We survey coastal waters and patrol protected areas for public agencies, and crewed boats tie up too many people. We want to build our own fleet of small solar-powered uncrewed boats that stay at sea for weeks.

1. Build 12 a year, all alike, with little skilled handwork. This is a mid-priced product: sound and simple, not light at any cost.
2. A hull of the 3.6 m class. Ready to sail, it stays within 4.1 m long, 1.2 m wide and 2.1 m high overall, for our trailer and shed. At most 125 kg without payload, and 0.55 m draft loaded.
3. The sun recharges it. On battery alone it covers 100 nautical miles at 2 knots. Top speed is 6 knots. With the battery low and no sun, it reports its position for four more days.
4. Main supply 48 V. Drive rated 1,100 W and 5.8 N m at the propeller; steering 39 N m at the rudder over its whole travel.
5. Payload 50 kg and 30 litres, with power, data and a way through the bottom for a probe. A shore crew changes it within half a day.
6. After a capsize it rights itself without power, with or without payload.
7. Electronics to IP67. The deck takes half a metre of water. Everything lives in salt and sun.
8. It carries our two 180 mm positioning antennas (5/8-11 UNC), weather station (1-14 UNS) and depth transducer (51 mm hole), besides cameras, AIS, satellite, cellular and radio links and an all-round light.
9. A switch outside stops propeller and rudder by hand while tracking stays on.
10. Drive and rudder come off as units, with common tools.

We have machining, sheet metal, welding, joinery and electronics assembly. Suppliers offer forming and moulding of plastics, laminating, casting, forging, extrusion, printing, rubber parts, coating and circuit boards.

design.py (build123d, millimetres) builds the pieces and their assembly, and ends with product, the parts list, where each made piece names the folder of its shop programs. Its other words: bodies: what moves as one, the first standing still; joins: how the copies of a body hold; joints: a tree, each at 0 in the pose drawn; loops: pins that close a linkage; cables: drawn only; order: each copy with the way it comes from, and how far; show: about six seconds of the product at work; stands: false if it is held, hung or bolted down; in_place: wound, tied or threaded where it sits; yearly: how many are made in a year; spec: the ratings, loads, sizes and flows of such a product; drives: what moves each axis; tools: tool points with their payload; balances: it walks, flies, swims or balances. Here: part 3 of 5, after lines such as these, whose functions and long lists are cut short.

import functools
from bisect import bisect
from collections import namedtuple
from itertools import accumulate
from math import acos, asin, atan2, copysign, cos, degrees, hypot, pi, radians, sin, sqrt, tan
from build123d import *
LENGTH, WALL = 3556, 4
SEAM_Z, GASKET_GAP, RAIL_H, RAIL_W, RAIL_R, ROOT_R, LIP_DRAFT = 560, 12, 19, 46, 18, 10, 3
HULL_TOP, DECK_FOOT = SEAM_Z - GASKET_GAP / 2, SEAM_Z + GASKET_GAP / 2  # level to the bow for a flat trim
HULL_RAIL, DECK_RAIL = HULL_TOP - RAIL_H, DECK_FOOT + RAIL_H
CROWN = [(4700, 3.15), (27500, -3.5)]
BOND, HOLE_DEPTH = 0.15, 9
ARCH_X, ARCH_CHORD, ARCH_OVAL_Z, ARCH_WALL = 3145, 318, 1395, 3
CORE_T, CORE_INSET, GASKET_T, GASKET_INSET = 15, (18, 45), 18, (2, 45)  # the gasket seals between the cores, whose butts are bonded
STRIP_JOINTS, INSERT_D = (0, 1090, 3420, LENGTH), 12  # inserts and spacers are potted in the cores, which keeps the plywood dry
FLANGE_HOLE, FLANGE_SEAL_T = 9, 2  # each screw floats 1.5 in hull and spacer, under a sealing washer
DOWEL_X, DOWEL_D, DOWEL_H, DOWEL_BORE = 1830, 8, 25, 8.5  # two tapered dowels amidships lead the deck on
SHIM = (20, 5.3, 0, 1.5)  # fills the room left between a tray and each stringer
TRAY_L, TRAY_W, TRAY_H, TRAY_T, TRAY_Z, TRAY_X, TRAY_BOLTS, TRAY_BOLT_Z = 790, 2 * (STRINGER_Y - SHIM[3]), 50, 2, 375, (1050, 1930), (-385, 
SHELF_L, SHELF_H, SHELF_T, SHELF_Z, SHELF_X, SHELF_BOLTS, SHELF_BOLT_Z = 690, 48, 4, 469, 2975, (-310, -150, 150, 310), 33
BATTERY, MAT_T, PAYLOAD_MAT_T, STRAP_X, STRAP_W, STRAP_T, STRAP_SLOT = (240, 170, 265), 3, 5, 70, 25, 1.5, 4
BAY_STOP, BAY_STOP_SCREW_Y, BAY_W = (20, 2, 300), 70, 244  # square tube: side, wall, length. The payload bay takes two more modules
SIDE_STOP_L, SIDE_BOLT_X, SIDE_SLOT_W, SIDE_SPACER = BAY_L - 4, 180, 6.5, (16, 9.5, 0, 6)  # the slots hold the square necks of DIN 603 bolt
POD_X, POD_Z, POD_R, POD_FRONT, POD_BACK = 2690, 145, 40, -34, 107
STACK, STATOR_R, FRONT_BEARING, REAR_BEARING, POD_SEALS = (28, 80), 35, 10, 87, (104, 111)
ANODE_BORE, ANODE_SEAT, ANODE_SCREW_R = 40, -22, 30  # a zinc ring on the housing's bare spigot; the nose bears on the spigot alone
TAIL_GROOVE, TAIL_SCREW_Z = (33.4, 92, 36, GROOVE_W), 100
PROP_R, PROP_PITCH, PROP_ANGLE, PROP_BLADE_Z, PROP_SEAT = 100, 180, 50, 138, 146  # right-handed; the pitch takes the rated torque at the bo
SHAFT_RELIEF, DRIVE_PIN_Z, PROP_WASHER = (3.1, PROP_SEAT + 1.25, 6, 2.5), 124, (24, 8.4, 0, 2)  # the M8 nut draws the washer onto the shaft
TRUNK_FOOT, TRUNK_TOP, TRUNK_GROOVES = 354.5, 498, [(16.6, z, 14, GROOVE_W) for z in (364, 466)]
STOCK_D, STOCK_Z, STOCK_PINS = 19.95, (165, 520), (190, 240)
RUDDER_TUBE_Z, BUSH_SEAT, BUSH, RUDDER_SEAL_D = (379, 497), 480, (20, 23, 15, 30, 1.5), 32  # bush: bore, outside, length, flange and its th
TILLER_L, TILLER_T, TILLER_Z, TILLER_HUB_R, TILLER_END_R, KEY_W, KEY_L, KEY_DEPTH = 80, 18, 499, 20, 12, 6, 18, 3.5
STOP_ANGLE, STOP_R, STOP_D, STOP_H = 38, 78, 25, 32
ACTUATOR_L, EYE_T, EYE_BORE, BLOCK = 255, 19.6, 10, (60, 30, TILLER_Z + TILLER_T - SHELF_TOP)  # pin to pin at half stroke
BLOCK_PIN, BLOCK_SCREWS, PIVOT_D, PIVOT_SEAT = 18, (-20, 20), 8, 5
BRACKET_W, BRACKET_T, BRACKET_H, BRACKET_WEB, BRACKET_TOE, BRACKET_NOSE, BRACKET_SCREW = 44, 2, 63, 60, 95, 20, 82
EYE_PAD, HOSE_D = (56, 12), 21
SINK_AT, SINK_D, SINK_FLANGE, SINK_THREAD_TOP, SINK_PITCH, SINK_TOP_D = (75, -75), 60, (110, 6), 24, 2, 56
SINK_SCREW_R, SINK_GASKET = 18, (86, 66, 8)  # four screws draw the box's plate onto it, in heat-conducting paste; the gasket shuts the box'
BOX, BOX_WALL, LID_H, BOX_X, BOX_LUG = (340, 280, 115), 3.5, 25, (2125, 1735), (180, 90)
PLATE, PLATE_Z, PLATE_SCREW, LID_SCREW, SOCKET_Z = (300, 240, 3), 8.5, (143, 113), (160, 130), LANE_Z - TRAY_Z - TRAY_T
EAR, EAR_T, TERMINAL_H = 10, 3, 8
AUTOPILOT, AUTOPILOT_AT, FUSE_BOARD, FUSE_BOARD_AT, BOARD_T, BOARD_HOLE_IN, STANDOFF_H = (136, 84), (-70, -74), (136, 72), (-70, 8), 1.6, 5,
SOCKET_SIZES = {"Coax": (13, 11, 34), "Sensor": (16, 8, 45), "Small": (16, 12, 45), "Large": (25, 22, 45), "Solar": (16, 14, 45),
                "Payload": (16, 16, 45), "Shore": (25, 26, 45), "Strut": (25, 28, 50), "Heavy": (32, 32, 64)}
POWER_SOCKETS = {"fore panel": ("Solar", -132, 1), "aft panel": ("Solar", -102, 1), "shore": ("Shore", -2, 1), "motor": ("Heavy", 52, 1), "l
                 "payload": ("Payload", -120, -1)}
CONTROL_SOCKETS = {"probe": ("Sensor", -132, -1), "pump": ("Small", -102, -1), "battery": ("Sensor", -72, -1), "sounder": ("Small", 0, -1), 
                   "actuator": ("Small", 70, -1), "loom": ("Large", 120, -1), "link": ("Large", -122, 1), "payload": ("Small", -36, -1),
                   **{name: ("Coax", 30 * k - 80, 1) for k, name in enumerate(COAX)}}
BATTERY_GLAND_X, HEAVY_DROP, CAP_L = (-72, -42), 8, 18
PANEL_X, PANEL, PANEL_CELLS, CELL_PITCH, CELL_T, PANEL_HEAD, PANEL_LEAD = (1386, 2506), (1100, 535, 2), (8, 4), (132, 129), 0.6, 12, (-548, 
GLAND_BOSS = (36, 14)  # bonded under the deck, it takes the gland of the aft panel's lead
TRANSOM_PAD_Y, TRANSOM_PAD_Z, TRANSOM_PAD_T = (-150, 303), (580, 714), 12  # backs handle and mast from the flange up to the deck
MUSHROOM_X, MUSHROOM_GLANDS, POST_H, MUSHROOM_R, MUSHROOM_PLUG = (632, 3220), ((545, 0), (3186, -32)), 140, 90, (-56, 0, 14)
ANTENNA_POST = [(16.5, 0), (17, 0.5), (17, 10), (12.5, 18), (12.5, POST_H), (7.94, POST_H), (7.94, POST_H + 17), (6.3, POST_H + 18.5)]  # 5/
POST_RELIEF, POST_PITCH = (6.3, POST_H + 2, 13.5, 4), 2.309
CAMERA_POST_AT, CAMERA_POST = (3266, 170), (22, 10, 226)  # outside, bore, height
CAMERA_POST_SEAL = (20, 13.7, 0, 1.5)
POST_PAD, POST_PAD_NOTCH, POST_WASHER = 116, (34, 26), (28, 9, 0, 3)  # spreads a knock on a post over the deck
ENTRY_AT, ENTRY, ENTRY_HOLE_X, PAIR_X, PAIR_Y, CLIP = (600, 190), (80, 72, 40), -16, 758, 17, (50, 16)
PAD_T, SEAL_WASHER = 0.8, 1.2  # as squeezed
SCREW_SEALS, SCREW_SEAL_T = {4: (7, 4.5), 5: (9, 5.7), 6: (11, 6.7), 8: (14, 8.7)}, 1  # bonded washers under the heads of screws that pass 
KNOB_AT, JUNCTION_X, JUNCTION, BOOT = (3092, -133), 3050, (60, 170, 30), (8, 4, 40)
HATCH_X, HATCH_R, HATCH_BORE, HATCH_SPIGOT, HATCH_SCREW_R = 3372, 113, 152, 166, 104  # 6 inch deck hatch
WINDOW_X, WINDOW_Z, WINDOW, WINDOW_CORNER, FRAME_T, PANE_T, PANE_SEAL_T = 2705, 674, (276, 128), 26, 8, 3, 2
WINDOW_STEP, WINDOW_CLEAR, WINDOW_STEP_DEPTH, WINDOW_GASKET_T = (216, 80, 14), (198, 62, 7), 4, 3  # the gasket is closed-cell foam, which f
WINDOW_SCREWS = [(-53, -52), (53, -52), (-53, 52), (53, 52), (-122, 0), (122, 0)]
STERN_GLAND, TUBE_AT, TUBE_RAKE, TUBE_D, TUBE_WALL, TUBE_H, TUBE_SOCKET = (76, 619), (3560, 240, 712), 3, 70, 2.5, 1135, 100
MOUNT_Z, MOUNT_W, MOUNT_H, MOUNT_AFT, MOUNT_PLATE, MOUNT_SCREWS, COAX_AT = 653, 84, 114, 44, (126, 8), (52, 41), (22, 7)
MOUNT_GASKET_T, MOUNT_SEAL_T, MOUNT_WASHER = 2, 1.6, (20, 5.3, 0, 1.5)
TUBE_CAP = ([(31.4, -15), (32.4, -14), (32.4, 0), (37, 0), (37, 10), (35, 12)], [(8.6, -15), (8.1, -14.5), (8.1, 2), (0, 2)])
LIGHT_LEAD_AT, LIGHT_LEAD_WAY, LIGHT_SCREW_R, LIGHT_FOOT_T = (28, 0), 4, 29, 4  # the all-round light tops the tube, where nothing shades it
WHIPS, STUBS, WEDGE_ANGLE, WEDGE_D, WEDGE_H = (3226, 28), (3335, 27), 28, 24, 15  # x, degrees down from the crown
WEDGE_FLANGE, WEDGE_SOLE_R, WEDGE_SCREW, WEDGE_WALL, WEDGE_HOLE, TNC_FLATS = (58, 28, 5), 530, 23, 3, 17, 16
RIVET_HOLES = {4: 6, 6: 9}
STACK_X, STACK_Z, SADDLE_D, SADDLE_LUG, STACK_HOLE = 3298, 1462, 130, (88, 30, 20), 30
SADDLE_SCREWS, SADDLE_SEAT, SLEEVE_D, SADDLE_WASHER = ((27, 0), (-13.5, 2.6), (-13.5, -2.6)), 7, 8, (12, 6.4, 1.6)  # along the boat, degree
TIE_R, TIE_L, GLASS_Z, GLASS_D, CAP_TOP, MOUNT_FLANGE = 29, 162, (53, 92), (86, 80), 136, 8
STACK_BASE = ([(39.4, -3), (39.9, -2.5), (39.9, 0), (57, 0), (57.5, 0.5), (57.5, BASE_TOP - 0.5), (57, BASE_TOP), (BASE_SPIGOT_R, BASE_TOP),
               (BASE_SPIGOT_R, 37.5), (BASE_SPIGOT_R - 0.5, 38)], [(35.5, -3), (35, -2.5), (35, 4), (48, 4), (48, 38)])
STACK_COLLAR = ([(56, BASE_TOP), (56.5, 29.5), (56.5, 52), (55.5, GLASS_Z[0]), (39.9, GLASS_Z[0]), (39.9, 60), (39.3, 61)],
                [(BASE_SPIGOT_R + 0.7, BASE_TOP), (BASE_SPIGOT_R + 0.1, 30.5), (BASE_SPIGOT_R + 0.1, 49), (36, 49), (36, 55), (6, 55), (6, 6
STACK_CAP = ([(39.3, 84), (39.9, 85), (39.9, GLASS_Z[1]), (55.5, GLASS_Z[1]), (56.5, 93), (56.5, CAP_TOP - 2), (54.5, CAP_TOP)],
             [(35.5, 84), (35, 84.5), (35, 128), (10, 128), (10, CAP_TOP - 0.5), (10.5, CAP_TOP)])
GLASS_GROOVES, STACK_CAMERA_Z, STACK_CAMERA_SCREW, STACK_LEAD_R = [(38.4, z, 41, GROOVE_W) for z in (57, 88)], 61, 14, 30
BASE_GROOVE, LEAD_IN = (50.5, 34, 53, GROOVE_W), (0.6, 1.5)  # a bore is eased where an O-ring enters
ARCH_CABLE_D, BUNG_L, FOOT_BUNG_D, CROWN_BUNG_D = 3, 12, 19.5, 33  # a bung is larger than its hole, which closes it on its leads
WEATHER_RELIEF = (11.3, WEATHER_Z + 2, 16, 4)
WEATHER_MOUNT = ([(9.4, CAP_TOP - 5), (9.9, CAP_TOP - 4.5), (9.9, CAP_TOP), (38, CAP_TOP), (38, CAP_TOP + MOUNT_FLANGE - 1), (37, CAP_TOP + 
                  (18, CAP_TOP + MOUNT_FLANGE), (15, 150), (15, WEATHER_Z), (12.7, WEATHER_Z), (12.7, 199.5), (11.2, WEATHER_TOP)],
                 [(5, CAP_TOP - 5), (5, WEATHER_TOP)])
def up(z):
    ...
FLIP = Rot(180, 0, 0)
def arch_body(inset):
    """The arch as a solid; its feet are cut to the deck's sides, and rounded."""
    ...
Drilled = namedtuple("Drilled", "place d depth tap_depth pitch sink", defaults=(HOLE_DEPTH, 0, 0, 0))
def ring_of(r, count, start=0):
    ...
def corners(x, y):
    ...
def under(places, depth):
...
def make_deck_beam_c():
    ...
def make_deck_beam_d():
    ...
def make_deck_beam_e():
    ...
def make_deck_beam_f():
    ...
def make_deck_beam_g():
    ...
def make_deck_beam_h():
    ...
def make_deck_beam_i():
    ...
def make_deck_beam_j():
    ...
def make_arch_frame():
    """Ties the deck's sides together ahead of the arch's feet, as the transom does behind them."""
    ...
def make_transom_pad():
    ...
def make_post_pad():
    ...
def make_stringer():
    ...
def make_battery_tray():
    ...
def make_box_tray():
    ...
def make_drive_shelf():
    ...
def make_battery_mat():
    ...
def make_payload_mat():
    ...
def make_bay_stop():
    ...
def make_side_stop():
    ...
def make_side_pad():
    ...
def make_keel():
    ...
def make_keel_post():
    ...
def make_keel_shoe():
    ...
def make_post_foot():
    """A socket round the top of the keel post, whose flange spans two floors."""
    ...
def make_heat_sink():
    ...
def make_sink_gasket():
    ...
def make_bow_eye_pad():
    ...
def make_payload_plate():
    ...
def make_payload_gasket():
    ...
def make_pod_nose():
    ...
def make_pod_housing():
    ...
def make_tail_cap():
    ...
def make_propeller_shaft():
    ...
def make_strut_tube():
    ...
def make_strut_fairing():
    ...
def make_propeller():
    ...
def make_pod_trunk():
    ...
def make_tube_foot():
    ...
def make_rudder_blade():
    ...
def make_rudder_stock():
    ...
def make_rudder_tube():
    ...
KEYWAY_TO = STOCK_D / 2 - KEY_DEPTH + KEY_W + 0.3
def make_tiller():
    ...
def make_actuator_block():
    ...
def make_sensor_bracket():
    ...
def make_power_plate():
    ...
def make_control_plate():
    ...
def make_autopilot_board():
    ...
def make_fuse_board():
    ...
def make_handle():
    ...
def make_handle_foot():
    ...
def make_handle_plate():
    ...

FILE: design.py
def make_antenna_post():
    with BuildPart() as post:
        add(turned(ANTENNA_POST, grooves=[POST_RELIEF]))
        add(drill_cuts([POST_HOLE]), mode=Mode.SUBTRACT)
    return post.part


def make_camera_post():
    with BuildPart() as post:
        add(sleeve(*CAMERA_POST[:2], 0, CAMERA_POST[2]))
        add(drill_cuts(CAMERA_POST_HOLES), mode=Mode.SUBTRACT)
    return post.part


def make_gland_boss():
    with BuildPart() as boss:
        Cylinder(GLAND_BOSS[0] / 2, GLAND_BOSS[1], align=ON_FLOOR)
        add(drill_cuts([BOSS_HOLE]), mode=Mode.SUBTRACT)
    return boss.part


def window_blank():
    with BuildSketch(mode=Mode.PRIVATE) as outline:
        Rectangle(*WINDOW)
        chamfer(outline.vertices(), WINDOW_CORNER)
        fillet(outline.vertices(), 16)
        with Locations(*WINDOW_SCREWS):
            Circle(2.75, mode=Mode.SUBTRACT)
    return outline.face()


def make_window_frame():
    with BuildPart() as frame:
        extrude(window_blank(), FRAME_T, dir=(0, 0, 1))
        for opening, depth in ((WINDOW_STEP, WINDOW_STEP_DEPTH), (WINDOW_CLEAR, FRAME_T)):
            with BuildSketch(Plane.XY.offset(FRAME_T)):
                RectangleRounded(*opening)
            extrude(amount=-depth, mode=Mode.SUBTRACT)
    return frame.part


def make_window_pane():
    with BuildPart() as pane:
        extrude(window_blank(), PANE_T, dir=(0, 0, 1))
    return pane.part


def make_window_gasket():
    with BuildPart() as gasket:
        with BuildSketch():
            add(window_blank())
            RectangleRounded(*WINDOW_STEP, mode=Mode.SUBTRACT)
        extrude(amount=WINDOW_GASKET_T, dir=(0, 0, 1))
    return gasket.part


def make_tube_mount():
    face = TUBE_MOUNT.inverse() * MOUNT_FACE * up(MOUNT_SEAL_T)
    with BuildPart() as mount:
        with Locations((MOUNT_AFT, 0, 0)):
            Box(120, MOUNT_W, MOUNT_H, align=(Align.MAX, Align.CENTER, Align.MAX))
        fillet(mount.edges().filter_by(Axis.Z).group_by(Axis.X)[-1], 12)
        split(bisect_by=Plane(face), keep=Keep.TOP)
        with BuildSketch(Plane(face)):
            RectangleRounded(MOUNT_H - 2, MOUNT_PLATE[0], 6)
        extrude(amount=MOUNT_PLATE[1])
        with Locations(*(TUBE_MOUNT.inverse() * p for p in MOUNT_BOLTS)):
            Cylinder(2.75, 4 * MOUNT_PLATE[1], mode=Mode.SUBTRACT)
        with Locations(RAKE * up(-TUBE_SOCKET)):
            Cylinder(TUBE_D / 2 + 0.15, TUBE_SOCKET + 10, align=ON_FLOOR, mode=Mode.SUBTRACT)
            with Locations(*((COAX_AT[0], side * COAX_AT[1]) for side in SIDES)):
                Cylinder(4, 50, mode=Mode.SUBTRACT)
            with Locations(LIGHT_LEAD_AT):
                Cylinder(LIGHT_LEAD_WAY / 2, 50, mode=Mode.SUBTRACT)
    return mount.part


def make_mount_gasket():
    with BuildPart() as gasket:
        with BuildSketch():
            RectangleRounded(MOUNT_H + 1, MOUNT_PLATE[0] + 3, 7)
            with Locations(*corners(*MOUNT_SCREWS[::-1])):
                Circle(2.75, mode=Mode.SUBTRACT)
        extrude(amount=MOUNT_GASKET_T)
    return gasket.part


def make_stern_tube():
    return sleeve(TUBE_D, TUBE_D - 2 * TUBE_WALL, 0, TUBE_SOCKET + TUBE_H)


def make_tube_cap():
    with BuildPart() as cap:
        add(turned(*TUBE_CAP))
        add(drill_cuts(TUBE_CAP_HOLES), mode=Mode.SUBTRACT)
    return cap.part


# ======================================================================== On the arch
def make_aerial_wedge():
    """Its flange follows the arch's curve, and its pocket keeps the socket from turning."""
    length, width, thick = WEDGE_FLANGE
    curve = up(-WEDGE_SOLE_R) * Rot(90, 0, 0)
    with BuildPart() as wedge:
        with BuildSketch():
            SlotOverall(length, width)
        extrude(amount=2 * thick, both=True)
        with Locations(curve):
            Cylinder(WEDGE_SOLE_R + thick, 2 * width, mode=Mode.INTERSECT)
        add(WEDGE_TOP * turned([(WEDGE_D / 2, -2 * WEDGE_H), (WEDGE_D / 2, -1), (WEDGE_D / 2 - 1, 0)]))
        with Locations(curve):
            Cylinder(WEDGE_SOLE_R + BOND / 5, 2 * width, mode=Mode.SUBTRACT)
        with BuildSketch(Plane(WEDGE_TOP * up(-WEDGE_WALL))):
            RegularPolygon(TNC_FLATS / 2 + 0.2, 6, major_radius=False)
        extrude(amount=-2 * WEDGE_H, mode=Mode.SUBTRACT)
        with Locations(WEDGE_TOP):
            Cylinder(SOCKET_SIZES["Coax"][0] / 2 + 0.2, 3 * WEDGE_WALL, mode=Mode.SUBTRACT)
        with Locations(*WEDGE_FEET):
            Cylinder(2.25, 2.4 * thick, mode=Mode.SUBTRACT)
    return wedge.part


def make_stack_saddle():
    here = STACK_PLACE.inverse()
    with BuildPart() as saddle:
        Cylinder(SADDLE_D / 2, 45, align=HANGING)
        Box(SADDLE_LUG[0], SADDLE_LUG[1], 45, align=(Align.MIN, Align.CENTER, Align.MAX))
        chamfer(saddle.edges().group_by(Axis.Z)[-1], 2)
        add(here * up(BOND / 3) * arch_body(0), mode=Mode.SUBTRACT)
        Cylinder(40, 3.3, align=HANGING, mode=Mode.SUBTRACT)
        Cylinder(STACK_HOLE / 2 + 2, 50, align=HANGING, mode=Mode.SUBTRACT)
        with Locations(*(up(-3.3) * p for p in TIES)):
            Cylinder(3, 11, align=HANGING, mode=Mode.SUBTRACT)
        with Locations(*(here * p * up(SADDLE_SEAT) for p in SADDLE_NUTS)):
            Cylinder(SADDLE_WASHER[0] / 2 + 0.5, 30, align=ON_FLOOR, mode=Mode.SUBTRACT)
            Cylinder(SLEEVE_D / 2 + 0.2, 20, mode=Mode.SUBTRACT)
    return saddle.part


def make_stack_base():
    return turned(*STACK_BASE, [BASE_GROOVE])


def eased_bore(bore, low, high):
    return [(bore / 2 + LEAD_IN[0], low), (bore / 2, low + LEAD_IN[1]), (bore / 2, high - LEAD_IN[1]), (bore / 2 + LEAD_IN[0], high)]


def make_stack_collar():
    with BuildPart() as collar:
        add(turned(*STACK_COLLAR, GLASS_GROOVES[:1]))
        add(drill_cuts(COLLAR_HOLES), mode=Mode.SUBTRACT)
    return collar.part


def make_camera_glass():
    return turned([(GLASS_D[0] / 2, z) for z in GLASS_Z], eased_bore(GLASS_D[1], *GLASS_Z))


def make_stack_cap():
    with BuildPart() as cap:
        add(turned(*STACK_CAP, GLASS_GROOVES[1:]))
        add(drill_cuts(CAP_HOLES), mode=Mode.SUBTRACT)
    return cap.part


def make_weather_mount():
    with BuildPart() as mount:
        add(turned(*WEATHER_MOUNT, [WEATHER_RELIEF]))
        add(drill_cuts(WEATHER_MOUNT_HOLES), mode=Mode.SUBTRACT)
    return mount.part


# ======================================================================== Bought units
def make_windings():
    """End windings, and the board at their front with the Hall sensors and the lead pads."""
    with BuildPart() as windings:
        for z0, z1 in ((STACK[0] - 6, STACK[0]), (STACK[1], STACK[1] + 6)):
            add(turned([(31, z0), (32, z0 + 1), (32, z1 - 1), (31, z1)], [(27, z0), (26, z0 + 1), (26, z1 - 1), (27, z1)]))
        add(sleeve(62, 30, STACK[0] - 7.6, STACK[0] - 6))
        with PolarLocations(29, 18):
            add(sleeve(3.6, 0, *STACK))
    return windings.part


def make_stator():
    with BuildPart() as stack:
        add(sleeve(2 * STATOR_R - 0.05, 51, *STACK))
        with PolarLocations(29, 18):
            add(sleeve(3.6, 0, *STACK), mode=Mode.SUBTRACT)
    return stack.part


def make_rotor():
    with BuildPart() as rotor:
        add(sleeve(49.8, 20, *STACK))
        with Locations(up(STACK[0])), PolarLocations(24.9, 20):
            Box(4, 1, STACK[1] - STACK[0], align=ON_FLOOR, mode=Mode.SUBTRACT)  # gaps between the magnets
    return rotor.part


def make_actuator_case():
    with BuildPart() as case:
        with BuildSketch(Plane.YZ.offset(14)):
            SlotCenterPoint((19, 0), (38, 0), 44)
        extrude(amount=30)
        fillet(case.edges().filter_by(Plane.YZ), 2.5)
        with BuildSketch():
            SlotCenterPoint((8, 0), (16, 0), 20)
            Circle(EYE_BORE / 2, mode=Mode.SUBTRACT)
        extrude(amount=EYE_T / 2, both=True)
        add(OUTWARD * turned([(16.5, 44), (16.5, 174), (18, 174), (18, 188)], [(10.1, 44), (10.1, 188)]))
        add(Pos(0, 38, 0) * OUTWARD * turned([(17, 44), (17, 99), (14, 102)]))
        add(Pos(0, 38, 0) * OUTWARD * sleeve(10, 0, 3, 14))
    return case.part


def make_actuator_rod():
    with BuildPart() as rod:
        add(OUTWARD * sleeve(20, 0, 96, ACTUATOR_L + 10))
        Box(3 * ACTUATOR_L, 30, EYE_T, mode=Mode.INTERSECT)
        with Locations((ACTUATOR_L, 0, 0)):
            Cylinder(EYE_BORE / 2, 30, mode=Mode.SUBTRACT)
    return rod.part


def make_angle_sensor():
    with BuildPart() as sensor:
        add(turned([(14, -11), (16, -9), (16, 0)]))
        add(up(-5.5) * Rot(90, 0, 0) * sleeve(8, 0, 12, 24))
        with Locations(*(p * up(-BRACKET_H - BRACKET_T) for p in SENSOR_SCREWS)):
            Cylinder(1.5, 8, align=HANGING, mode=Mode.SUBTRACT)
    return sensor.part


def make_battery():
    with BuildPart() as battery:
        Box(*BATTERY, align=ON_FLOOR)
        fillet(battery.edges().filter_by(Axis.Z), 8)
        with Locations(*((x, 0, BATTERY[2]) for x in (-STRAP_X, STRAP_X))):
            Box(STRAP_W + 2, BATTERY[1], 3, align=HANGING, mode=Mode.SUBTRACT)
        for place, size in ((BATTERY_POWER, "Heavy"), (BATTERY_DATA, "Sensor")):
            with Locations(place):
                Cylinder(SOCKET_SIZES[size][0] / 2 + 3, 4, align=ON_FLOOR)
                Cylinder(SOCKET_SIZES[size][1] / 2, 14, align=ON_FLOOR)
    return battery.part


def strap(held):
    """A loop round an outline whose last corner lies on its top, to port."""
    with BuildPart() as loop:
        with BuildSketch(Plane.YZ):
            Polygon(*held, align=None)
            offset(amount=STRAP_T)
            Polygon(*held, align=None, mode=Mode.SUBTRACT)
        extrude(amount=STRAP_W / 2, both=True)
        with Locations((0, -50, held[-1][1] + STRAP_T)):
            Box(STRAP_W, 42, 12, align=ON_FLOOR)  # cam buckle
    return loop.part


def make_battery_strap():
    half, top = BATTERY[1] / 2, TRAY_T + MAT_T - 0.4 + BATTERY[2] - 3
    return strap([(-half, 0), (half, 0), (half, top), (-half, top)])


def make_payload_strap():
    half, mat, top = PAYLOAD_STRAP_W / 2, TRAY_T + PAYLOAD_MAT_T, TRAY_T + SIDE_SPACER[3] + BAY_STOP[0]
    return strap([(-half, 0), (half, 0), (half, top), (BATTERY[1] - half, top), (0, mat), (-half, mat)])


def make_anode():
    with BuildPart() as anode:
        add(sleeve(2 * POD_R, ANODE_BORE, POD_FRONT + 0.3, ANODE_SEAT))
        add(drill_cuts([Drilled(p * up(0.2), 4.5, 14, sink=9.36) for p in ANODE_SCREWS]), mode=Mode.SUBTRACT)
    return anode.part


def enclosure(openings):
    with BuildPart() as box:
        with BuildSketch():
            RectangleRounded(*BOX[:2], 10)
        extrude(amount=BOX[2])
        with BuildSketch(Plane.XY.offset(BOX_WALL)):
            add(box_room())
        extrude(amount=BOX[2], mode=Mode.SUBTRACT)
        with Locations(*corners(*PLATE_SCREW)):
            Cylinder(6, PLATE_Z, align=ON_FLOOR)
            with Locations(up(PLATE_Z)):
                Cylinder(2, 6.5, align=HANGING, mode=Mode.SUBTRACT)
        with Locations(*corners(*BOX_LUG)):
            Box(2 * BOX_LUG[0] - BOX[0] + 4, 24, 4, align=ON_FLOOR)
            Cylinder(2.75, 10, mode=Mode.SUBTRACT)
        with Locations(*lifted(corners(*LID_SCREW), BOX[2])):
            Cylinder(2, 12, align=HANGING, mode=Mode.SUBTRACT)
        add([place * sleeve(d + 0.3, 0, -BOX_WALL - 1, 1) for place, d in openings], mode=Mode.SUBTRACT)
    return box.part


def box_room():
    with BuildSketch(mode=Mode.PRIVATE) as room:
        Rectangle(BOX[0] - 2 * BOX_WALL, BOX[1] - 2 * BOX_WALL)
        with Locations(*corners(LID_SCREW[0] + 3, LID_SCREW[1] + 3)):
            RectangleRounded(20, 20, 6, mode=Mode.SUBTRACT)
    return room.face()


POWER_OPENINGS, CONTROL_OPENINGS = ([(in_wall(*row), SOCKET_SIZES[row[0]][0]) for row in wall.values()] for wall in (POWER_SOCKETS, CONTROL_SOCKETS))
POWER_OPENINGS += [*((in_wall("Small", x, 1), 16) for x in BATTERY_GLAND_X), (Pos(*SINK_AT, BOX_WALL), SINK_GASKET[1] - 2)]


def make_power_box():
    return enclosure(POWER_OPENINGS)


def make_control_box():
    return enclosure(CONTROL_OPENINGS)


def box_rim(height, roof):
    with BuildPart() as rim:
        with BuildSketch():
            RectangleRounded(*BOX[:2], 10)
            with Locations(*corners(*LID_SCREW)):
                Circle(2.25, mode=Mode.SUBTRACT)
        extrude(amount=height)
        extrude(box_room(), height - roof, dir=(0, 0, 1), mode=Mode.SUBTRACT)
    return rim.part


def make_box_lid():
    return box_rim(LID_H, BOX_WALL)


def make_box_seal():
    return box_rim(1.9, 0)


def unit(name, fins=0):
    """A cased electrical unit with two fixing ears and its terminals on top."""
    *_, length, width, height, _ = UNIT_SIZES[name]
    with BuildPart() as case:
        Box(length, width, height, align=ON_FLOOR)
        fillet(case.edges().filter_by(Axis.Z), 3)
        Box(length + 2 * EAR, 16, EAR_T, align=ON_FLOOR)
        with Locations(*unit_ears(name)):
            Cylinder(1.7, 3 * EAR_T, mode=Mode.SUBTRACT)
        with Locations(*unit_terminals(name)):
            Box(12, 12, TERMINAL_H, align=ON_FLOOR)
        if fins:
            with Locations((0, 14, height)), GridLocations(8, 0, fins, 1):
                Box(4.5, width - 28, 8, align=HANGING, mode=Mode.SUBTRACT)
    return case.part


def make_solar_laminate():
    with BuildPart() as laminate:
        add(deck_skin(0, PANEL[2]))
        with BuildSketch(Plane.XY.offset(-20)):
            with Locations((-PANEL_HEAD, 0)):
                RectangleRounded(*PANEL[:2], 8)
        extrude(amount=40, mode=Mode.INTERSECT)
        with Locations(*PANEL_EYES):
            Cylinder(2.25, 10, mode=Mode.SUBTRACT)
    return laminate.part


def deck_skin(low, high):
    """A layer that follows the deck's lengthwise curve."""
    r, half = CROWN[1][0], PANEL[0] / 2 + 30
    spots = [[((r + h) * sin(a), (r + h) * cos(a) - r) for a in (-half / r, 0, half / r)] for h in (low, high)]
    with BuildPart(mode=Mode.PRIVATE) as skin:
        with BuildSketch(Plane.XZ):
            with BuildLine():
                ThreePointArc(*spots[0])
                ThreePointArc(*spots[1])
                Line(spots[0][0], spots[1][0])
                Line(spots[0][2], spots[1][2])
            make_face()
        extrude(amount=PANEL[1], both=True)
    return skin.part


def make_solar_cells():
    """Cells with cropped corners, joined by their tabs."""
    (nx, ny), (px, py) = PANEL_CELLS, CELL_PITCH
    with BuildPart() as cells:
        with BuildSketch(Plane.XY.offset(-20)):
            Rectangle(nx * px - 3, ny * py - 3)
            with GridLocations(px, py, nx + 1, ny + 1):
                Rectangle(15, 15, rotation=45, mode=Mode.SUBTRACT)
                Rectangle(2, py - 14, mode=Mode.SUBTRACT)
                Rectangle(px - 14, 1.2, mode=Mode.SUBTRACT)
        extrude(amount=40)
        add(deck_skin(PANEL[2], PANEL[2] + CELL_T), mode=Mode.INTERSECT)
    return cells.part


def make_mushroom_antenna():
    r = MUSHROOM_R
    with BuildPart() as antenna:
        add(turned([(15, 0), (20, 4), (62, 28), (65, 34), (r - 3, 36), (r, 39), (r, 48), (r - 4, 52), (20, 69), (0, 71, 100)], [(7.94, 0), (7.94, 20), (0, 20)]))
        with Locations(MUSHROOM_PLUG):
            Cylinder(6, 18, align=ON_FLOOR)
    return antenna.part


def make_cable_boot():
    outside, bore, length = BOOT
    return turned([(5.5, 0), (outside / 2, 6), (outside / 2, length - 4), (bore / 2 + 1, length)], [(bore / 2, 0), (bore / 2, length)])


def make_post_camera():
    with BuildPart() as camera:
        Box(36, 36, 42, align=ON_FLOOR)
        fillet(camera.edges(), 4)
        add(up(21) * Rot(0, -90, 0) * turned([(11, 17), (11, 46), (13, 48), (13, 54)], [(0, 51), (10, 51), (11, 54)]))
        add(sleeve(12, 0, -10, 0))
    return camera.part


def make_cable_entry():
    length, width, height = ENTRY
    with BuildPart() as entry:
        for inset, mode in ((0, Mode.ADD), (3, Mode.SUBTRACT)):
            with BuildPart(mode=mode) as shell:
                Box(length - 2 * inset, width - 2 * inset, height - inset, align=ON_FLOOR)
                fillet(shell.edges().filter_by(Axis.Y).group_by(Axis.Z)[-1].sort_by(Axis.X)[0], 32 - inset)
                fillet(shell.edges().filter_by(lambda e: abs(e.center().Y) > 20 and e.center().Z > 1 and e.center().X < length / 2 - 5), 7 - inset)
        add([p * sleeve(12, 0, -4, 1) for p in ENTRY_GLANDS], mode=Mode.SUBTRACT)
    return entry.part


def make_solar_connector():
    """A mated MC4 pair in its stick-on clip."""
    with BuildPart() as pair:
        add(up(10) * OUTWARD * turned([(6, -45), (8.5, -42), (8.5, -26), (7, -26), (7, -10), (9, -10), (9, 14), (7, 14), (7, 26), (8.5, 26), (8.5, 42), (6, 45)]))
        Box(*CLIP, 6, align=ON_FLOOR)
    return pair.part


def make_isolator():
    with BuildPart() as knob:
        add(turned([(10, -32), (10, -14), (11, -14), (11, 0), (20, 0), (20, 7), (16, 16), (8, 20)]))
        with Locations(up(12)):
            Box(32, 8, 14, align=ON_FLOOR)
    return knob.part


def make_loom_junction():
    with BuildPart() as box:
        Box(*JUNCTION, align=ON_FLOOR)
        fillet(box.edges().filter_by(Axis.Z), 6)
        with Locations(*JUNCTION_PORTS):
            Cylinder(SOCKET_SIZES["Small"][1] / 2, 14, align=ON_FLOOR)
        with Locations(up(JUNCTION[2])):
            Cylinder(12, TERMINAL_H, align=ON_FLOOR)
    return box.part


def make_hatch_ring():
    with BuildPart() as ring:
        add(turned([(HATCH_SPIGOT / 2, -14), (HATCH_SPIGOT / 2, 0), (HATCH_R, 0), (HATCH_R, 4), (HATCH_R - 2, 6), (96, 6), (96, 9)], [(HATCH_BORE / 2, -14), (HATCH_BORE / 2, 9)]))
        with Locations(*HATCH_RING):
            Cylinder(2.25, 20, mode=Mode.SUBTRACT)
    return ring.part


def make_hatch_lid():
    with BuildPart() as lid:
        add(turned([(HATCH_BORE / 2, -8), (HATCH_BORE / 2, 9), (98, 9), (106, 12), (106, 22), (100, 27), (0, 30, 1700)]))
        with Locations(up(13)), PolarLocations(104, 6):
            Box(16, 30, 19, align=ON_FLOOR)  # grips
    return lid.part


def make_bilge_pump():
    with BuildPart() as pump:
        add(turned([(30, 0), (30, 26), (27, 30), (27, 80), (22, 88), (6, 90), (6, 96)]))
        with Locations(up(3)), PolarLocations(29, 16):
            Box(6, 4, 18, align=ON_FLOOR, mode=Mode.SUBTRACT)  # strainer
        add(up(44) * Rot(-90, 0, 0) * sleeve(16, 11, 25, 50))
    return pump.part


def make_leak_probe():
    with BuildPart() as probe:
        Box(30, 20, 22, align=ON_FLOOR)
        fillet(probe.edges().filter_by(Axis.Z), 4)
        with Locations((17, -5, 15), (17, 5, 15)):
            Box(6, 2, 6, align=ON_FLOOR)  # electrodes, above what the pump leaves
    return probe.part


def make_sounder():
    return turned([(33, -5), (37.5, -1), (37.5, 0), (25.5, 0), (25.5, 55), (18, 62), (6, 62), (6, 70)])


def make_bow_eye():
    with BuildPart() as eye:
        add(turned([(3.4, -32), (4, -31.4), (4, 0), (10, 0), (10, 3), (6, 7)]))
        with Locations(up(18) * Rot(90, 0, 0)):
            Torus(14, 4)
    return eye.part


def make_bilge_outlet():
    return turned([(7.5, -36), (7.5, -16), (8, -16), (8, 0), (15, 0), (15, 2), (12, 5)], [(5.5, -36), (5.5, 5)])


def make_vent():
    return turned([(6, -12), (6, 0), (9, 0), (9, 5), (6, 8)], [(3.5, -12), (3.5, 4), (0, 4)])


def make_stern_antenna():
    return turned([(26, 0), (26, 25), (8, 45), (8, TUBE_SOCKET + TUBE_H - 2)])


AERIAL_BORE = [(9.5, 0), (9.5, 4), (5.5, 4), (5.5, 14.5), (0, 14.5)]  # a TNC plug, under a skirt that covers the socket's nut

def make_whip():
    return turned([(10.5, 0), (10.5, 12), (9.5, 17), (6.5, 23), (3.2, 132), (2, 135)], AERIAL_BORE)


def make_stub_antenna():
    return turned([(11, 0), (11, 17), (8, 21), (8, 119), (6, 122)], AERIAL_BORE)


def make_stack_camera():
    with BuildPart() as camera:
        add(turned([(20, 0), (20, 26), (17, 29)]))
        with Locations(up(12)), PolarLocations(18, 4, 15):
            add(OUTWARD * turned([(7, 0), (7, 6), (0, 8, 14)]))
        with Locations(*ring_of(STACK_CAMERA_SCREW, 2, 90)):
            Cylinder(1.5, 8, align=ON_FLOOR, mode=Mode.SUBTRACT)
    return camera.part


def make_led_light():
    with BuildPart() as light:
        add(turned([(34, 0), (34, LIGHT_FOOT_T), (25, LIGHT_FOOT_T), (25, 12), (23, 14), (23, 36), (25, 38), (25, 42), (20, 44)]))
        with Locations(*LIGHT_SCREWS):
            Cylinder(2.25, 20, mode=Mode.SUBTRACT)
    return light.part


def make_weather_head():
    with BuildPart() as head:
        add(turned([(21, 0), (22.5, 2), (22.5, 18), (35, 22), (37.5, 25), (37.5, 55), (35, 57)], [(12.7, 0), (12.7, 20), (0, 20)]))
        with Locations(up(57)), PolarLocations(30, 4, 20):
            Cylinder(4, 10, align=ON_FLOOR)  # the wind blows between these
        add(turned([(35, 67), (37.5, 69), (37.5, 94), (36.5, 95), (37.5, 96), (37.5, 108), (34, 113), (22, 115), (20, 120), (0, 121)]))
    return head.part


# ======================================================================== Standard parts
HEADS = {"cap": {3: (5.5, 3), 4: (7, 4), 5: (8.5, 5), 6: (10, 6), 8: (13, 8)}, "flanged": {4: (9.4, 2.2), 5: (11.8, 2.75), 6: (13.6, 3.3)}}
KEYS = {3: 2.5, 4: 3, 5: 4, 6: 5, 8: 6}
NUTS = {4: (7, 5, 9.5), 5: (8, 6.2, 11.8), 6: (10, 7.3, 14.2), 8: (13, 9.4, 17.9)}  # across flats, height, flange


def socket_screw(d, length, head, key):
    with BuildPart() as screw:
        add(turned([(0.4 * d, -length), (d / 2, 0.1 * d - length), *head]))
        with BuildSketch(Plane.XY.offset(head[-1][1])):
            RegularPolygon(key / 2, 6, major_radius=False)
        extrude(amount=-0.4 * d, mode=Mode.SUBTRACT)
    return screw.part


@functools.cache
def cap_screw(d, length):
    across, high = HEADS["cap"][d]
    return socket_screw(d, length, [(d / 2, 0), (across / 2, 0), (across / 2, 0.9 * high), (across / 2 - 0.1 * high, high)], KEYS[d])


@functools.cache
def button_screw(d, length):
    across, high = HEADS["flanged"][d]
    return socket_screw(d, length, [(d / 2, 0), (across / 2, 0), (across / 2, 0.2 * d), (0.8 * d, 0.2 * d), (0.45 * d, high)], KEYS[d] - 1)


def sunk_screw(length):
    return socket_screw(4, length, [(2, -2.48), (4.48, 0)], 2.5)


def set_screw(length):
    return socket_screw(5, length, [(2.5, 0)], 2.5)


def shoulder_screw():
    return socket_screw(6, 11, [(3, 0), (PIVOT_D / 2, 0), (PIVOT_D / 2, 25), (6.5, 25), (6.5, 30), (6, 30.5)], 4)


def hexagon(across, bore, high, flange=0):
    with BuildPart() as nut:
        with BuildSketch():
            RegularPolygon(across / 2, 6, major_radius=False)
        extrude(amount=high)
        if flange:
            Cylinder(flange / 2, 1.1, align=ON_FLOOR)
        Cylinder(bore / 2, 3 * high, mode=Mode.SUBTRACT)
    return nut.part


@functools.cache
def lock_nut(d):
    across, high, flange = NUTS[d]
    with BuildPart() as nut:
        add(hexagon(across, d, 0.75 * high, flange))
        add(sleeve(0.92 * across, d, 0.75 * high, high))
    return nut.part


def dome_nut():
    with BuildPart() as nut:
        add(hexagon(8, 5, 4))
        add(turned([(3.75, 4), (3.75, 6.25), (0, 10, 3.75)], [(2.5, 4), (2.5, 7.5), (0, 7.5)]))
    return nut.part


def rivet_nut(d):
    """Closed at its end and set flush, with its bulge behind the wall."""
    r, back = RIVET_HOLES[d] / 2, -ARCH_WALL - 0.1
    return turned([(r - 0.05, -18), (r - 0.05, -6), (r + 1.1, -5), (r + 1.1, back), (r, back), (r, -0.1)], [(0, -17), (d / 2, -17), (d / 2, -6), (d / 2 + 0.3, -6), (d / 2 + 0.3, -0.1)])


def carriage_bolt():
    with BuildPart() as bolt:
        add(turned([(2.4, -40), (3, -39.4), (3, 0), (8, 0), (8, 0.6), (0, 3.5, 12.5)]))
        Box(6, 6, 4, align=HANGING)
    return bolt.part


def standoff():
    with BuildPart() as post:
        add(hexagon(5.5, 3, STANDOFF_H))
        add(sleeve(3, 0, -5, 3))
    return post.part


GLANDS = {12: (15, 7, 22), 16: (19, 10, 25)}  # across flats, bore, height


@functools.cache
def gland(d):
    across, bore, high = GLANDS[d]
    with BuildPart() as body:
        add(hexagon(across, bore, 4.5))
        add(turned([(d / 2, -12), (d / 2, 7), (across / 2 + 0.5, 7), (across / 2 + 0.5, high - 5), (d / 2 - 0.5, high)], [(bore / 2, -12), (bore / 2, high)]))
    return body.part


def socket(size):
    wall, nose, _ = SOCKET_SIZES[size]
    with BuildPart() as body:
        add(hexagon(wall + 4, 2, 4))
        add(turned([(wall / 2, -12), (wall / 2, 1), (nose / 2, 1), (nose / 2, 14)]))
    return body.part


def strut_socket():
    """Round and thinner than the strut, so that it passes the trunk; two flats take the spanner."""
    wall, nose, _ = SOCKET_SIZES["Strut"]
    with BuildPart() as body:
        add(turned([(wall / 2, -12), (wall / 2, 0), (nose / 2, 0), (nose / 2, 14)]))
        with Locations(*lifted(ring_of(nose / 2, 2), 1)):
            Box(2, nose, 4, align=ON_FLOOR, mode=Mode.SUBTRACT)
    return body.part


def aerial_socket():
    """Fitted from behind its wall."""
    wall, nose, _ = SOCKET_SIZES["Coax"]
    with BuildPart() as body:
        add(up(-WEDGE_WALL) * FLIP * hexagon(TNC_FLATS, 2, 3))
        add(turned([(4, -14), (4, -WEDGE_WALL), (wall / 2, -WEDGE_WALL), (wall / 2, 3.8), (nose / 2, 3.8), (nose / 2, 14)]))
    return body.part


def plug(size):
    _, nose, length = SOCKET_SIZES[size]
    r = nose / 2
    return turned([(r + 2.5, 5), (r + 2.5, 19), (r + 1, 20), (r + 1, length - 9), (r - 2, length)], [(r, 5), (r, 14), (0, 14)])


def socket_cap(size):
    r = SOCKET_SIZES[size][1] / 2
    return turned([(r + 2.5, 5), (r + 2.5, CAP_L - 1), (r + 1.5, CAP_L)], [(r, 5), (r, 14), (0, 14)])


def flange_dowel():
    r, shank = DOWEL_D / 2, (INSERT_D - 0.1) / 2
    return turned([(shank, -CORE_T), (shank, 0), (r, 0), (r, DOWEL_H - 10), (1.5, DOWEL_H)])


def o_ring(bore):
    return Solid.make_torus(bore / 2 + 1, 1)


def lip_seal(shaft, outside):
    r = shaft / 2
    return turned([(outside / 2, 0), (outside / 2, 7)], [(r + 0.8, 0), (r + 0.8, 3), (r - 0.1, 5), (r + 1, 6.5), (r + 2, 6.5), (r + 2, 1.5), (outside / 2 - 1.5, 1.5), (outside / 2 - 1.5, 7)])


def flanged_bush():
    bore, outside, length, flange, thick = BUSH
    return turned([(outside / 2 - 0.4, -length), (outside / 2, 0.8 - length), (outside / 2, 0), (flange / 2, 0), (flange / 2, thick)], [(bore / 2, -length), (bore / 2, thick)])


def screw_seal(d):
    return sleeve(*SCREW_SEALS[d], 0, SCREW_SEAL_T)


def flange_screw_seal():
    return turned([(7, 0), (7.3, 0.8), (8, 0.8), (8, FLANGE_SEAL_T)], [(3.1, 0), (3.1, FLANGE_SEAL_T)])


def hollow_screw():
    with BuildPart() as screw:
        add(hexagon(19, 7, 7.5))
        add(sleeve(12, 7, -40, 0))
    return screw.part


def hose_clip():
    with BuildPart() as clip:
        add(sleeve(HOSE_D + 1.4, HOSE_D, 3, 12))
        with Locations((HOSE_D / 2, 0, 7.5)):
            Box(8, 18, 9, align=(Align.MIN, Align.CENTER, Align.CENTER))  # worm housing
    return clip.part


def cable_seal(d, leads):
    return disc_plate(d, 0, BUNG_L, leads, ARCH_CABLE_D)


def parallel_key():
    with BuildPart() as key:
        with BuildSketch():
            SlotOverall(KEY_L, KEY_W, rotation=90)
        extrude(amount=KEY_W)
    return key.part


def pin(d, length):
    return turned([(0.4 * d, -length / 2), (d / 2, 0.1 * d - length / 2), (d / 2, length / 2 - 0.1 * d), (0.4 * d, length / 2)])


BEARINGS = {6001: (12, 17.1, 28, 8), 6002: (15, 20.4, 32, 9)}  # bore, inner ring, outside, width


def inner_ring(number):
    bore, ring, _, width = BEARINGS[number]
    return sleeve(ring, bore, 0, width)


def outer_ring(number):
    _, ring, outside, width = BEARINGS[number]
    return turned([(outside / 2, 0), (outside / 2, width)],
                  [(outside / 2 - 2.4, 0), (outside / 2 - 2.4, 0.3), (ring / 2 + 0.05, 0.3), (ring / 2 + 0.05, width - 0.3), (outside / 2 - 2.4, width - 0.3), (outside / 2 - 2.4, width)])


CORE_Z, GASKET_Z = (HULL_TOP - CORE_T, DECK_FOOT), SEAM_Z - GASKET_T / 2
WINDOW_NUTS, MOUNT_WASHERS = under(WINDOW_BOLTS, WALL), under(MOUNT_BOLTS, WALL + TRANSOM_PAD_T)
WINDOW_SCREW_SEATS, MOUNT_SCREW_SEATS = lifted(WINDOW_BOLTS, PANE_SEAL_T + PANE_T + FRAME_T), lifted(MOUNT_BOLTS, MOUNT_SEAL_T + MOUNT_PLATE[1])
TIE_RODS = [STACK_PLACE * p for p in TIES]
LOOM_PLUGS, BOOTS = [JUNCTION_PLACE * p for p in JUNCTION_PORTS], lifted(DECK_GLANDS, SEAL_WASHER + GLANDS[12][2])
SPARE_WAYS = [place * FOOT_LEADS[3] for place in ARCH_LEADS]

if __name__ == "__main__":
    def many(places, piece):
        return [place * piece for place in places]

    assembly = Compound(children=[
        HOME * make_hull(),  # Hull-1
        *many([up(z) for z in CORE_Z], make_bow_core()),  # Bow core
        *many([p for z in CORE_Z for p in both_sides(z, CORE_T)], make_side_core()),  # Side core
        *many([up(z) for z in CORE_Z], make_stern_core()),  # Stern core
        up(GASKET_Z) * make_bow_gasket(),  # Bow gasket-1
        *many(both_sides(GASKET_Z, GASKET_T), make_side_gasket()),  # Side gasket
        up(GASKET_Z) * make_stern_gasket(),  # Stern gasket-1
        *many(FLANGE_SEATS, flange_screw_seal()),  # Flange screw seal
        *many(lifted(FLANGE_SEATS, FLANGE_SEAL_T), button_screw(6, 45)),  # Flange screw
        *many(FLANGE_INSERTS, sleeve(INSERT_D - 0.1, 6, 0, CORE_T - 1)),  # Flange insert
        *many(FLANGE, sleeve(INSERT_D - 0.1, FLANGE_HOLE, HULL_RAIL + WALL, DECK_FOOT)),  # Flange spacer
        *many(lifted(DOWELS, HULL_TOP), flange_dowel()),  # Flange dowel
        *many(lifted(DOWELS, DECK_FOOT), sleeve(INSERT_D - 0.1, DOWEL_BORE, 0, CORE_T - 1)),  # Dowel bush
        BULKHEADS[0] * make_fore_bulkhead(),  # Fore bulkhead-1
        BULKHEADS[1] * make_middle_bulkhead(),  # Middle bulkhead-1
        BULKHEADS[2] * make_aft_bulkhead(),  # Aft bulkhead-1
        RIBS[0] * make_rib_a(),  # Rib A-1
        RIBS[1] * make_rib_b(),  # Rib B-1
        RIBS[2] * make_rib_c(),  # Rib C-1
        RIBS[3] * make_rib_d(),  # Rib D-1
        *many(STRINGERS, make_stringer()),  # Stringer
        *many(FLOORS, make_floor()),  # Floor
        FORE_FLOORS[0] * make_bow_floor(),  # Bow floor-1
        FORE_FLOORS[1] * make_fore_floor(),  # Fore floor-1
        FORE_FLOORS[2] * make_middle_floor(),  # Middle floor-1
        KEEL_PLACE * make_keel(),  # Keel-1
        KEEL_PLACE * make_keel_post(),  # Keel post-1
        POST_ROOT * make_post_foot(),  # Post foot-1
        *many(POST_FOOT_SCREWS, screw_seal(6)),  # Post foot seal
        *many(lifted(POST_FOOT_SCREWS, SCREW_SEAL_T), button_screw(6, 25)),  # Post foot screw
        *many(POST_FOOT_WASHERS, sleeve(30, 6.4, 0, 1.5)),  # Post foot washer
        *many(lifted(POST_FOOT_WASHERS, 1.5), lock_nut(6)),  # Post foot nut
        KEEL_PLACE * make_keel_shoe(),  # Keel shoe-1
        *many(SHOE_WASHERS, sleeve(16, 8.4, 0, 1.6)),  # Shoe washer
        *many(lifted(SHOE_WASHERS, 1.6), cap_screw(8, 70)),  # Shoe screw
        *many(KEEL_WASHERS, sleeve(30, 8.4, 0, 1.5)),  # Keel washer
        *many(KEEL_SCREWS, cap_screw(8, 25)),  # Keel screw
        BOW_EYE * screw_seal(8),  # Bow eye seal-1
        BOW_EYE * up(SCREW_SEAL_T) * make_bow_eye(),  # Bow eye-1
        BOW_EYE * FLIP * make_bow_eye_pad(),  # Bow eye pad-1
        EYE_WASHER * sleeve(30, 8.4, 0, 1.5),  # Bow eye washer-1
        EYE_WASHER * up(1.5) * lock_nut(8),  # Bow eye nut-1
        SOUNDER * make_sounder(),  # Depth sounder-1
        SOUNDER * up(WALL) * sleeve(72, 51.2, 0, 3),  # Sounder washer-1
        SOUNDER * up(WALL + 2.6) * hexagon(62, 51, 12),  # Sounder nut-1
        SINK * make_heat_sink(),  # Heat sink-1
        SINK * up(WALL) * sleeve(82, SINK_D + 0.2, 0, 3),  # Sink washer-1
        SINK * up(WALL + 2.6) * hexagon(72, SINK_D, 12),  # Sink nut-1
        PAYLOAD_PORT * up(WALL) * make_payload_gasket(),  # Payload gasket-1
        PORT_PLATE * make_payload_plate(),  # Payload plate-1
        *many(PORT_SCREWS, screw_seal(5)),  # Payload screw seal
        *many(lifted(PORT_SCREWS, SCREW_SEAL_T), button_screw(5, 20)),  # Payload screw
        *many(PORT_NUTS, lock_nut(5)),  # Payload nut
        PUMP * make_bilge_pump(),  # Bilge pump-1
        PROBE * make_leak_probe(),  # Leak probe-1
        *many(HOSE_ENDS, hose_clip()),  # Hose clip

        SHELF * make_drive_shelf(),  # Drive shelf-1
        *many(SHELF_SHIMS, sleeve(*SHIM)),  # Shelf shim
        *many(SHELF_SCREWS, button_screw(5, 20)),  # Shelf screw
        *many(SHELF_NUTS, lock_nut(5)),  # Shelf nut
        *many(TUBE_FEET, make_tube_foot()),  # Tube foot
        TRUNK * make_pod_trunk(),  # Pod trunk-1
        *many([TRUNK * up(z) for _, z, *_ in TRUNK_GROOVES], o_ring(29.5)),  # Trunk ring
        *many(TUBE_BOLTS, cap_screw(4, 12)),  # Tube screw
        *many([TRUNK * p for p in RETAINERS], cap_screw(6, 12)),  # Retaining screw
        STRUT * make_strut_tube(),  # Strut tube-1
        STRUT_SOCKET * strut_socket(),  # Strut socket-1
        STRUT_SOCKET * plug("Strut"),  # Strut plug-1
        TRUNK * make_strut_fairing(),  # Strut fairing-1
        POD * make_pod_housing(),  # Pod housing-1
        POD * make_anode(),  # Anode-1
        *many([POD * p for p in ANODE_SCREWS], sunk_screw(20)),  # Anode screw
        POD * make_pod_nose(),  # Pod nose-1
        POD * NOSE_STUD * up(-2) * pin(8, 30),  # Nose stud-1
        POD * make_stator(),  # Stator-1
        POD * make_windings(),  # Windings-1
        POD * make_tail_cap(),  # Tail cap-1
        POD * up(TAIL_GROOVE[1]) * o_ring(66.5),  # Tail ring-1
        *many([POD * p * up(-0.42) for p in TAIL_SCREWS], sunk_screw(12)),  # Tail screw
        *many([POD * up(z) for z in POD_SEALS], lip_seal(12, 22)),  # Shaft seal
        POD * up(FRONT_BEARING) * outer_ring(6001),  # Front bearing outer-1
        POD * up(FRONT_BEARING) * inner_ring(6001),  # Front bearing inner-1
        POD * up(REAR_BEARING) * outer_ring(6002),  # Rear bearing outer-1
        POD * up(REAR_BEARING) * inner_ring(6002),  # Rear bearing inner-1
        SPINNER * make_propeller_shaft(),  # Propeller shaft-1
        SPINNER * make_rotor(),  # Rotor-1
        SPINNER * DRIVE_PIN * pin(4, 32),  # Drive pin-1
        SPINNER * make_propeller(),  # Propeller-1
        SPINNER * up(PROP_SEAT) * sleeve(*PROP_WASHER),  # Propeller washer-1
        SPINNER * up(PROP_SEAT + PROP_WASHER[3]) * lock_nut(8),  # Propeller nut-1

        RUDDER * make_rudder_tube(),  # Rudder tube-1
        *many(RUDDER_BUSHES, flanged_bush()),  # Rudder bush
        *many(RUDDER_SEALS, lip_seal(BUSH[0], RUDDER_SEAL_D)),  # Rudder seal
        RUDDER * up(RUDDER_TUBE_Z[1]) * sleeve(40, 20.4, 0, TILLER_Z - RUDDER_TUBE_Z[1]),  # Thrust washer-1
        HELM * make_rudder_stock(),  # Rudder stock-1
        RUDDER * make_rudder_blade(),  # Rudder blade-1
        *many([RUDDER * p for p in BLADE_PINS], pin(6, 28)),  # Blade pin
        HELM * KEY * parallel_key(),  # Tiller key-1
        TILLER * make_tiller(),  # Tiller-1
        TILLER * TILLER_SET * up(KEYWAY_TO - 0.3 + 8 - TILLER_HUB_R) * set_screw(8),  # Tiller set screw-1
        RUDDER * up(STOCK_Z[1]) * sleeve(10, 0, 0, 3),  # Sensor magnet-1
        SENSOR_BRACKET * make_sensor_bracket(),  # Sensor bracket-1
        ANGLE_SENSOR * make_angle_sensor(),  # Angle sensor-1
        *many([SENSOR_BRACKET * p for p in SENSOR_SCREWS], cap_screw(3, 8)),  # Sensor screw
        *many([SENSOR_BRACKET * p for p in BRACKET_FEET], cap_screw(4, 8)),  # Bracket screw
        *many(STOPS, sleeve(STOP_D, 8.4, 0, STOP_H)),  # Stop post
        *many(lifted(STOPS, STOP_H), cap_screw(8, 50)),  # Stop screw
        *many(under(STOPS, SHELF_T), sleeve(30, 8.4, 0, 1.5)),  # Stop washer
        *many(under(STOPS, SHELF_T + 1.5), lock_nut(8)),  # Stop nut
        BLOCK_PLACE * make_actuator_block(),  # Actuator block-1
        *many(BLOCK_BOLTS, cap_screw(6, 16)),  # Block screw
        ACTUATOR * make_actuator_case(),  # Actuator case-1
        ACTUATOR * make_actuator_rod(),  # Actuator rod-1
        *many([ACTUATOR, ACTUATOR * Pos(ACTUATOR_L, 0, 0)], sleeve(EYE_BORE, 8.1, -7.5, 7.5)),  # Eye bush
        *many(lifted([CASE_PIN, ROD_PIN], -PIVOT_SEAT), shoulder_screw()),  # Pivot screw

        BATTERY_TRAY * make_battery_tray(),  # Battery tray-1
        BOX_TRAY * make_box_tray(),  # Box tray-1
        *many(TRAY_SHIMS, sleeve(*SHIM)),  # Tray shim
        *many(TRAY_SCREWS, button_screw(5, 16)),  # Tray screw
        *many(TRAY_NUTS, lock_nut(5)),  # Tray nut
        MAT * make_battery_mat(),  # Battery mat-1
        BATTERY_PLACE * make_battery(),  # Battery-1
        *many(STRAPS, make_battery_strap()),  # Battery strap
        BATTERY_PLACE * BATTERY_POWER * plug("Heavy"),  # Battery plug-1
        BATTERY_PLACE * BATTERY_DATA * plug("Sensor"),  # Battery data plug-1
        *many(BAY_STOPS, make_bay_stop()),  # Bay stop
        *many(BAY_STOP_SCREWS, button_screw(5, 12)),  # Bay stop screw
        *many(under(BAY_STOP_SCREWS, BAY_STOP[1] + TRAY_T), lock_nut(5)),  # Bay stop nut
        PAYLOAD_MAT * make_payload_mat(),  # Payload mat-1
        *many(SIDE_PADS, make_side_pad()),  # Side pad
        *many(SIDE_SPACERS, sleeve(*SIDE_SPACER)),  # Side stop spacer
        SIDE_STOP * make_side_stop(),  # Side stop-1
        *many(SIDE_BOLTS, carriage_bolt()),  # Side stop bolt
        *many(SIDE_NUTS, lock_nut(6)),  # Side stop nut
        *many(PAYLOAD_STRAPS, make_payload_strap()),  # Payload strap
        CONTROL_BOX * make_control_box(),  # Control box-1
        POWER_BOX * make_power_box(),  # Power box-1
        *many(lifted(BOX_LUGS, 4), cap_screw(5, 16)),  # Box screw
        *many(under(BOX_LUGS, TRAY_T), lock_nut(5)),  # Box nut
        *many(lifted(LIDS, -1.7), make_box_seal()),  # Box seal
        *many(LIDS, make_box_lid()),  # Box lid
        *many(LID_SCREWS, cap_screw(4, 35)),  # Lid screw
        CONTROL_PLATE * make_control_plate(),  # Control plate-1
        SINK_GASKET_PLACE * make_sink_gasket(),  # Sink gasket-1
        POWER_PLATE * make_power_plate(),  # Power plate-1
        *many(PLATE_SCREWS, cap_screw(4, 8)),  # Plate screw
        *many(SINK_SCREWS, sunk_screw(12)),  # Sink screw
        *many([UNITS["Fore charger"], UNITS["Aft charger"]], unit("Fore charger", 10)),  # Solar charger
        UNITS["Converter"] * unit("Converter", 9),  # Converter-1
        UNITS["Motor controller"] * unit("Motor controller", 12),  # Motor controller-1
        UNITS["Shore diode"] * unit("Shore diode"),  # Shore diode-1
        UNITS["Battery guard"] * unit("Battery guard"),  # Battery guard-1
        UNITS["Payload relay"] * unit("Payload relay"),  # Payload relay-1
        UNITS["Fuse block"] * unit("Fuse block"),  # Fuse block-1
        UNITS["Minus bar"] * unit("Minus bar"),  # Minus bar-1
        UNITS["Contactor"] * unit("Contactor"),  # Contactor-1
        UNITS["Main fuse"] * unit("Main fuse"),  # Main fuse-1
        UNITS["Drive fuse"] * unit("Drive fuse"),  # Drive fuse-1
        UNITS["Precharge relay"] * unit("Precharge relay"),  # Precharge relay-1
        UNITS["Video computer"] * unit("Video computer", 11),  # Video computer-1
        UNITS["Network switch"] * unit("Network switch"),  # Network switch-1
        UNITS["AIS transponder"] * unit("AIS transponder"),  # AIS transponder-1
        UNITS["Heading receiver"] * unit("Heading receiver"),  # Heading receiver-1
        UNITS["Cellular modem"] * unit("Cellular modem"),  # Cellular modem-1
        UNITS["Satellite modem"] * unit("Satellite modem"),  # Satellite modem-1
        UNITS["Radio modem"] * unit("Radio modem"),  # Radio modem-1
        *many(UNIT_SCREWS, cap_screw(3, 8)),  # Unit screw
        *many(STANDOFFS, standoff()),  # Standoff
        AUTOPILOT_PLACE * make_autopilot_board(),  # Autopilot board-1
        FUSE_BOARD_PLACE * make_fuse_board(),  # Fuse board-1
        *many(lifted(STANDOFFS, STANDOFF_H + BOARD_T), cap_screw(3, 6)),  # Board screw

        *many(COAX_SOCKETS, socket("Coax")),  # Coax socket
        *many(COAX_SOCKETS, plug("Coax")),  # Coax plug
        *many(COAX_NUTS, hexagon(17, 13, 3)),  # Coax socket nut
        *many(SMALL_SOCKETS, socket("Small")),  # Small socket
        *many(SMALL_PLUGS, plug("Small")),  # Small plug
        PAYLOAD_CAP * socket_cap("Small"),  # Payload cap-1
        *many(SENSOR_SOCKETS, socket("Sensor")),  # Sensor socket
        *many(SENSOR_SOCKETS, plug("Sensor")),  # Sensor plug
        *many(SOLAR_SOCKETS, socket("Solar")),  # Solar socket
        *many(SOLAR_SOCKETS, plug("Solar")),  # Solar plug
        PAYLOAD_SOCKET * socket("Payload"),  # Payload power socket-1
        PAYLOAD_SOCKET * socket_cap("Payload"),  # Payload power cap-1
        SHORE_SOCKET * socket("Shore"),  # Shore socket-1
        SHORE_SOCKET * plug("Shore"),  # Shore plug-1
        *many(LARGE_SOCKETS, socket("Large")),  # Large socket
        *many(LARGE_SOCKETS, plug("Large")),  # Large plug
        MOTOR_SOCKET * socket("Heavy"),  # Motor socket-1
        MOTOR_SOCKET * plug("Heavy"),  # Motor plug-1
        MOTOR_NUT * hexagon(36, 32, 7),  # Motor socket nut-1
        *many(BATTERY_GLANDS, gland(16)),  # Battery gland
        *many(SMALL_BOX_NUTS, hexagon(22, 16, 5)),  # Small socket nut
        *many(LARGE_BOX_NUTS, hexagon(30, 25, 6)),  # Large socket nut

        HOME * make_deck(),  # Deck-1
        BEAMS[0] * make_deck_beam_a(),  # Deck beam A-1
        BEAMS[1] * make_deck_beam_b(),  # Deck beam B-1
        BEAMS[2] * make_deck_beam_c(),  # Deck beam C-1
        BEAMS[3] * make_deck_beam_d(),  # Deck beam D-1
        BEAMS[4] * make_deck_beam_e(),  # Deck beam E-1
        BEAMS[5] * make_deck_beam_f(),  # Deck beam F-1
        BEAMS[6] * make_deck_beam_g(),  # Deck beam G-1
        BEAMS[7] * make_deck_beam_h(),  # Deck beam H-1
        BEAMS[8] * make_deck_beam_i(),  # Deck beam I-1
        BEAMS[9] * make_deck_beam_j(),  # Deck beam J-1
        ARCH_FRAME * make_arch_frame(),  # Arch frame-1
        TRANSOM_PAD * make_transom_pad(),  # Transom pad-1
        *many(POST_PADS, make_post_pad()),  # Post pad
        *many(PANELS, make_solar_laminate()),  # Solar laminate
        *many(PANELS, make_solar_cells()),  # Solar cells
        *many(PANEL_SCREWS, screw_seal(4)),  # Panel screw seal
        *many(lifted(PANEL_SCREWS, SCREW_SEAL_T), button_screw(4, 14)),  # Panel screw
        *many(PANEL_NUTS, lock_nut(4)),  # Panel nut
        PANEL_BOSS * make_gland_boss(),  # Gland boss-1
        PANEL_BOSS * BOSS_HOLE.place * gland(12),  # Panel gland-1
        *many(HANDLES, make_handle()),  # Handle
        *many(HANDLE_FEET, make_handle_foot()),  # Handle foot
        *many(HANDLE_PLATES, make_handle_plate()),  # Handle plate
        *many(HANDLE_SCREWS, screw_seal(5)),  # Handle screw seal
        *many(lifted(HANDLE_SCREWS[:4], SCREW_SEAL_T), cap_screw(5, 22)),  # Handle screw
        *many(lifted(HANDLE_SCREWS[4:], SCREW_SEAL_T), cap_screw(5, 35)),  # Stern handle screw
        *many(HANDLE_NUTS, lock_nut(5)),  # Handle nut
        *many(POSTS, make_antenna_post()),  # Antenna post
        *many(POST_WASHERS, sleeve(*POST_WASHER)),  # Post washer
        *many(lifted(POST_WASHERS, POST_WASHER[3]), cap_screw(8, 35)),  # Post screw
        *many(MUSHROOMS, make_mushroom_antenna()),  # Mushroom antenna
        *many(DECK_GLANDS, sleeve(22, 12.2, -0.15, SEAL_WASHER + 0.15)),  # Sealing washer
        *many(lifted(DECK_GLANDS, SEAL_WASHER), gland(12)),  # Deck gland
        *many(BOOTS, make_cable_boot()),  # Cable boot
        *many(under([*DECK_GLANDS, VENT], WALL + 0.01), hexagon(17, 12, 5)),  # Small locknut
        TRANSOM_GLAND * gland(16),  # Transom gland-1
        *many(under([TRANSOM_GLAND, OUTLET], WALL), hexagon(22, 16, 5)),  # Large locknut
        OUTLET * make_bilge_outlet(),  # Bilge outlet-1
        VENT * make_vent(),  # Vent-1
        INLET * socket("Shore"),  # Charge inlet-1
        INLET * socket_cap("Shore"),  # Charge cap-1
        INLET * up(-WALL - 0.02) * FLIP * hexagon(30, 25, 6),  # Charge inlet nut-1
        *many([CAMERA_POST_SEAT, CAMERA_POST_TOP], sleeve(*CAMERA_POST_SEAL)),  # Camera post seal
        CAMERA_POST_PLACE * make_camera_post(),  # Camera post-1
        CAMERA_POST_WASHER * sleeve(37, 13, 0, 3),  # Hollow screw washer-1
        CAMERA_POST_WASHER * up(3) * hollow_screw(),  # Hollow screw-1
        POST_CAMERA * make_post_camera(),  # Post camera-1
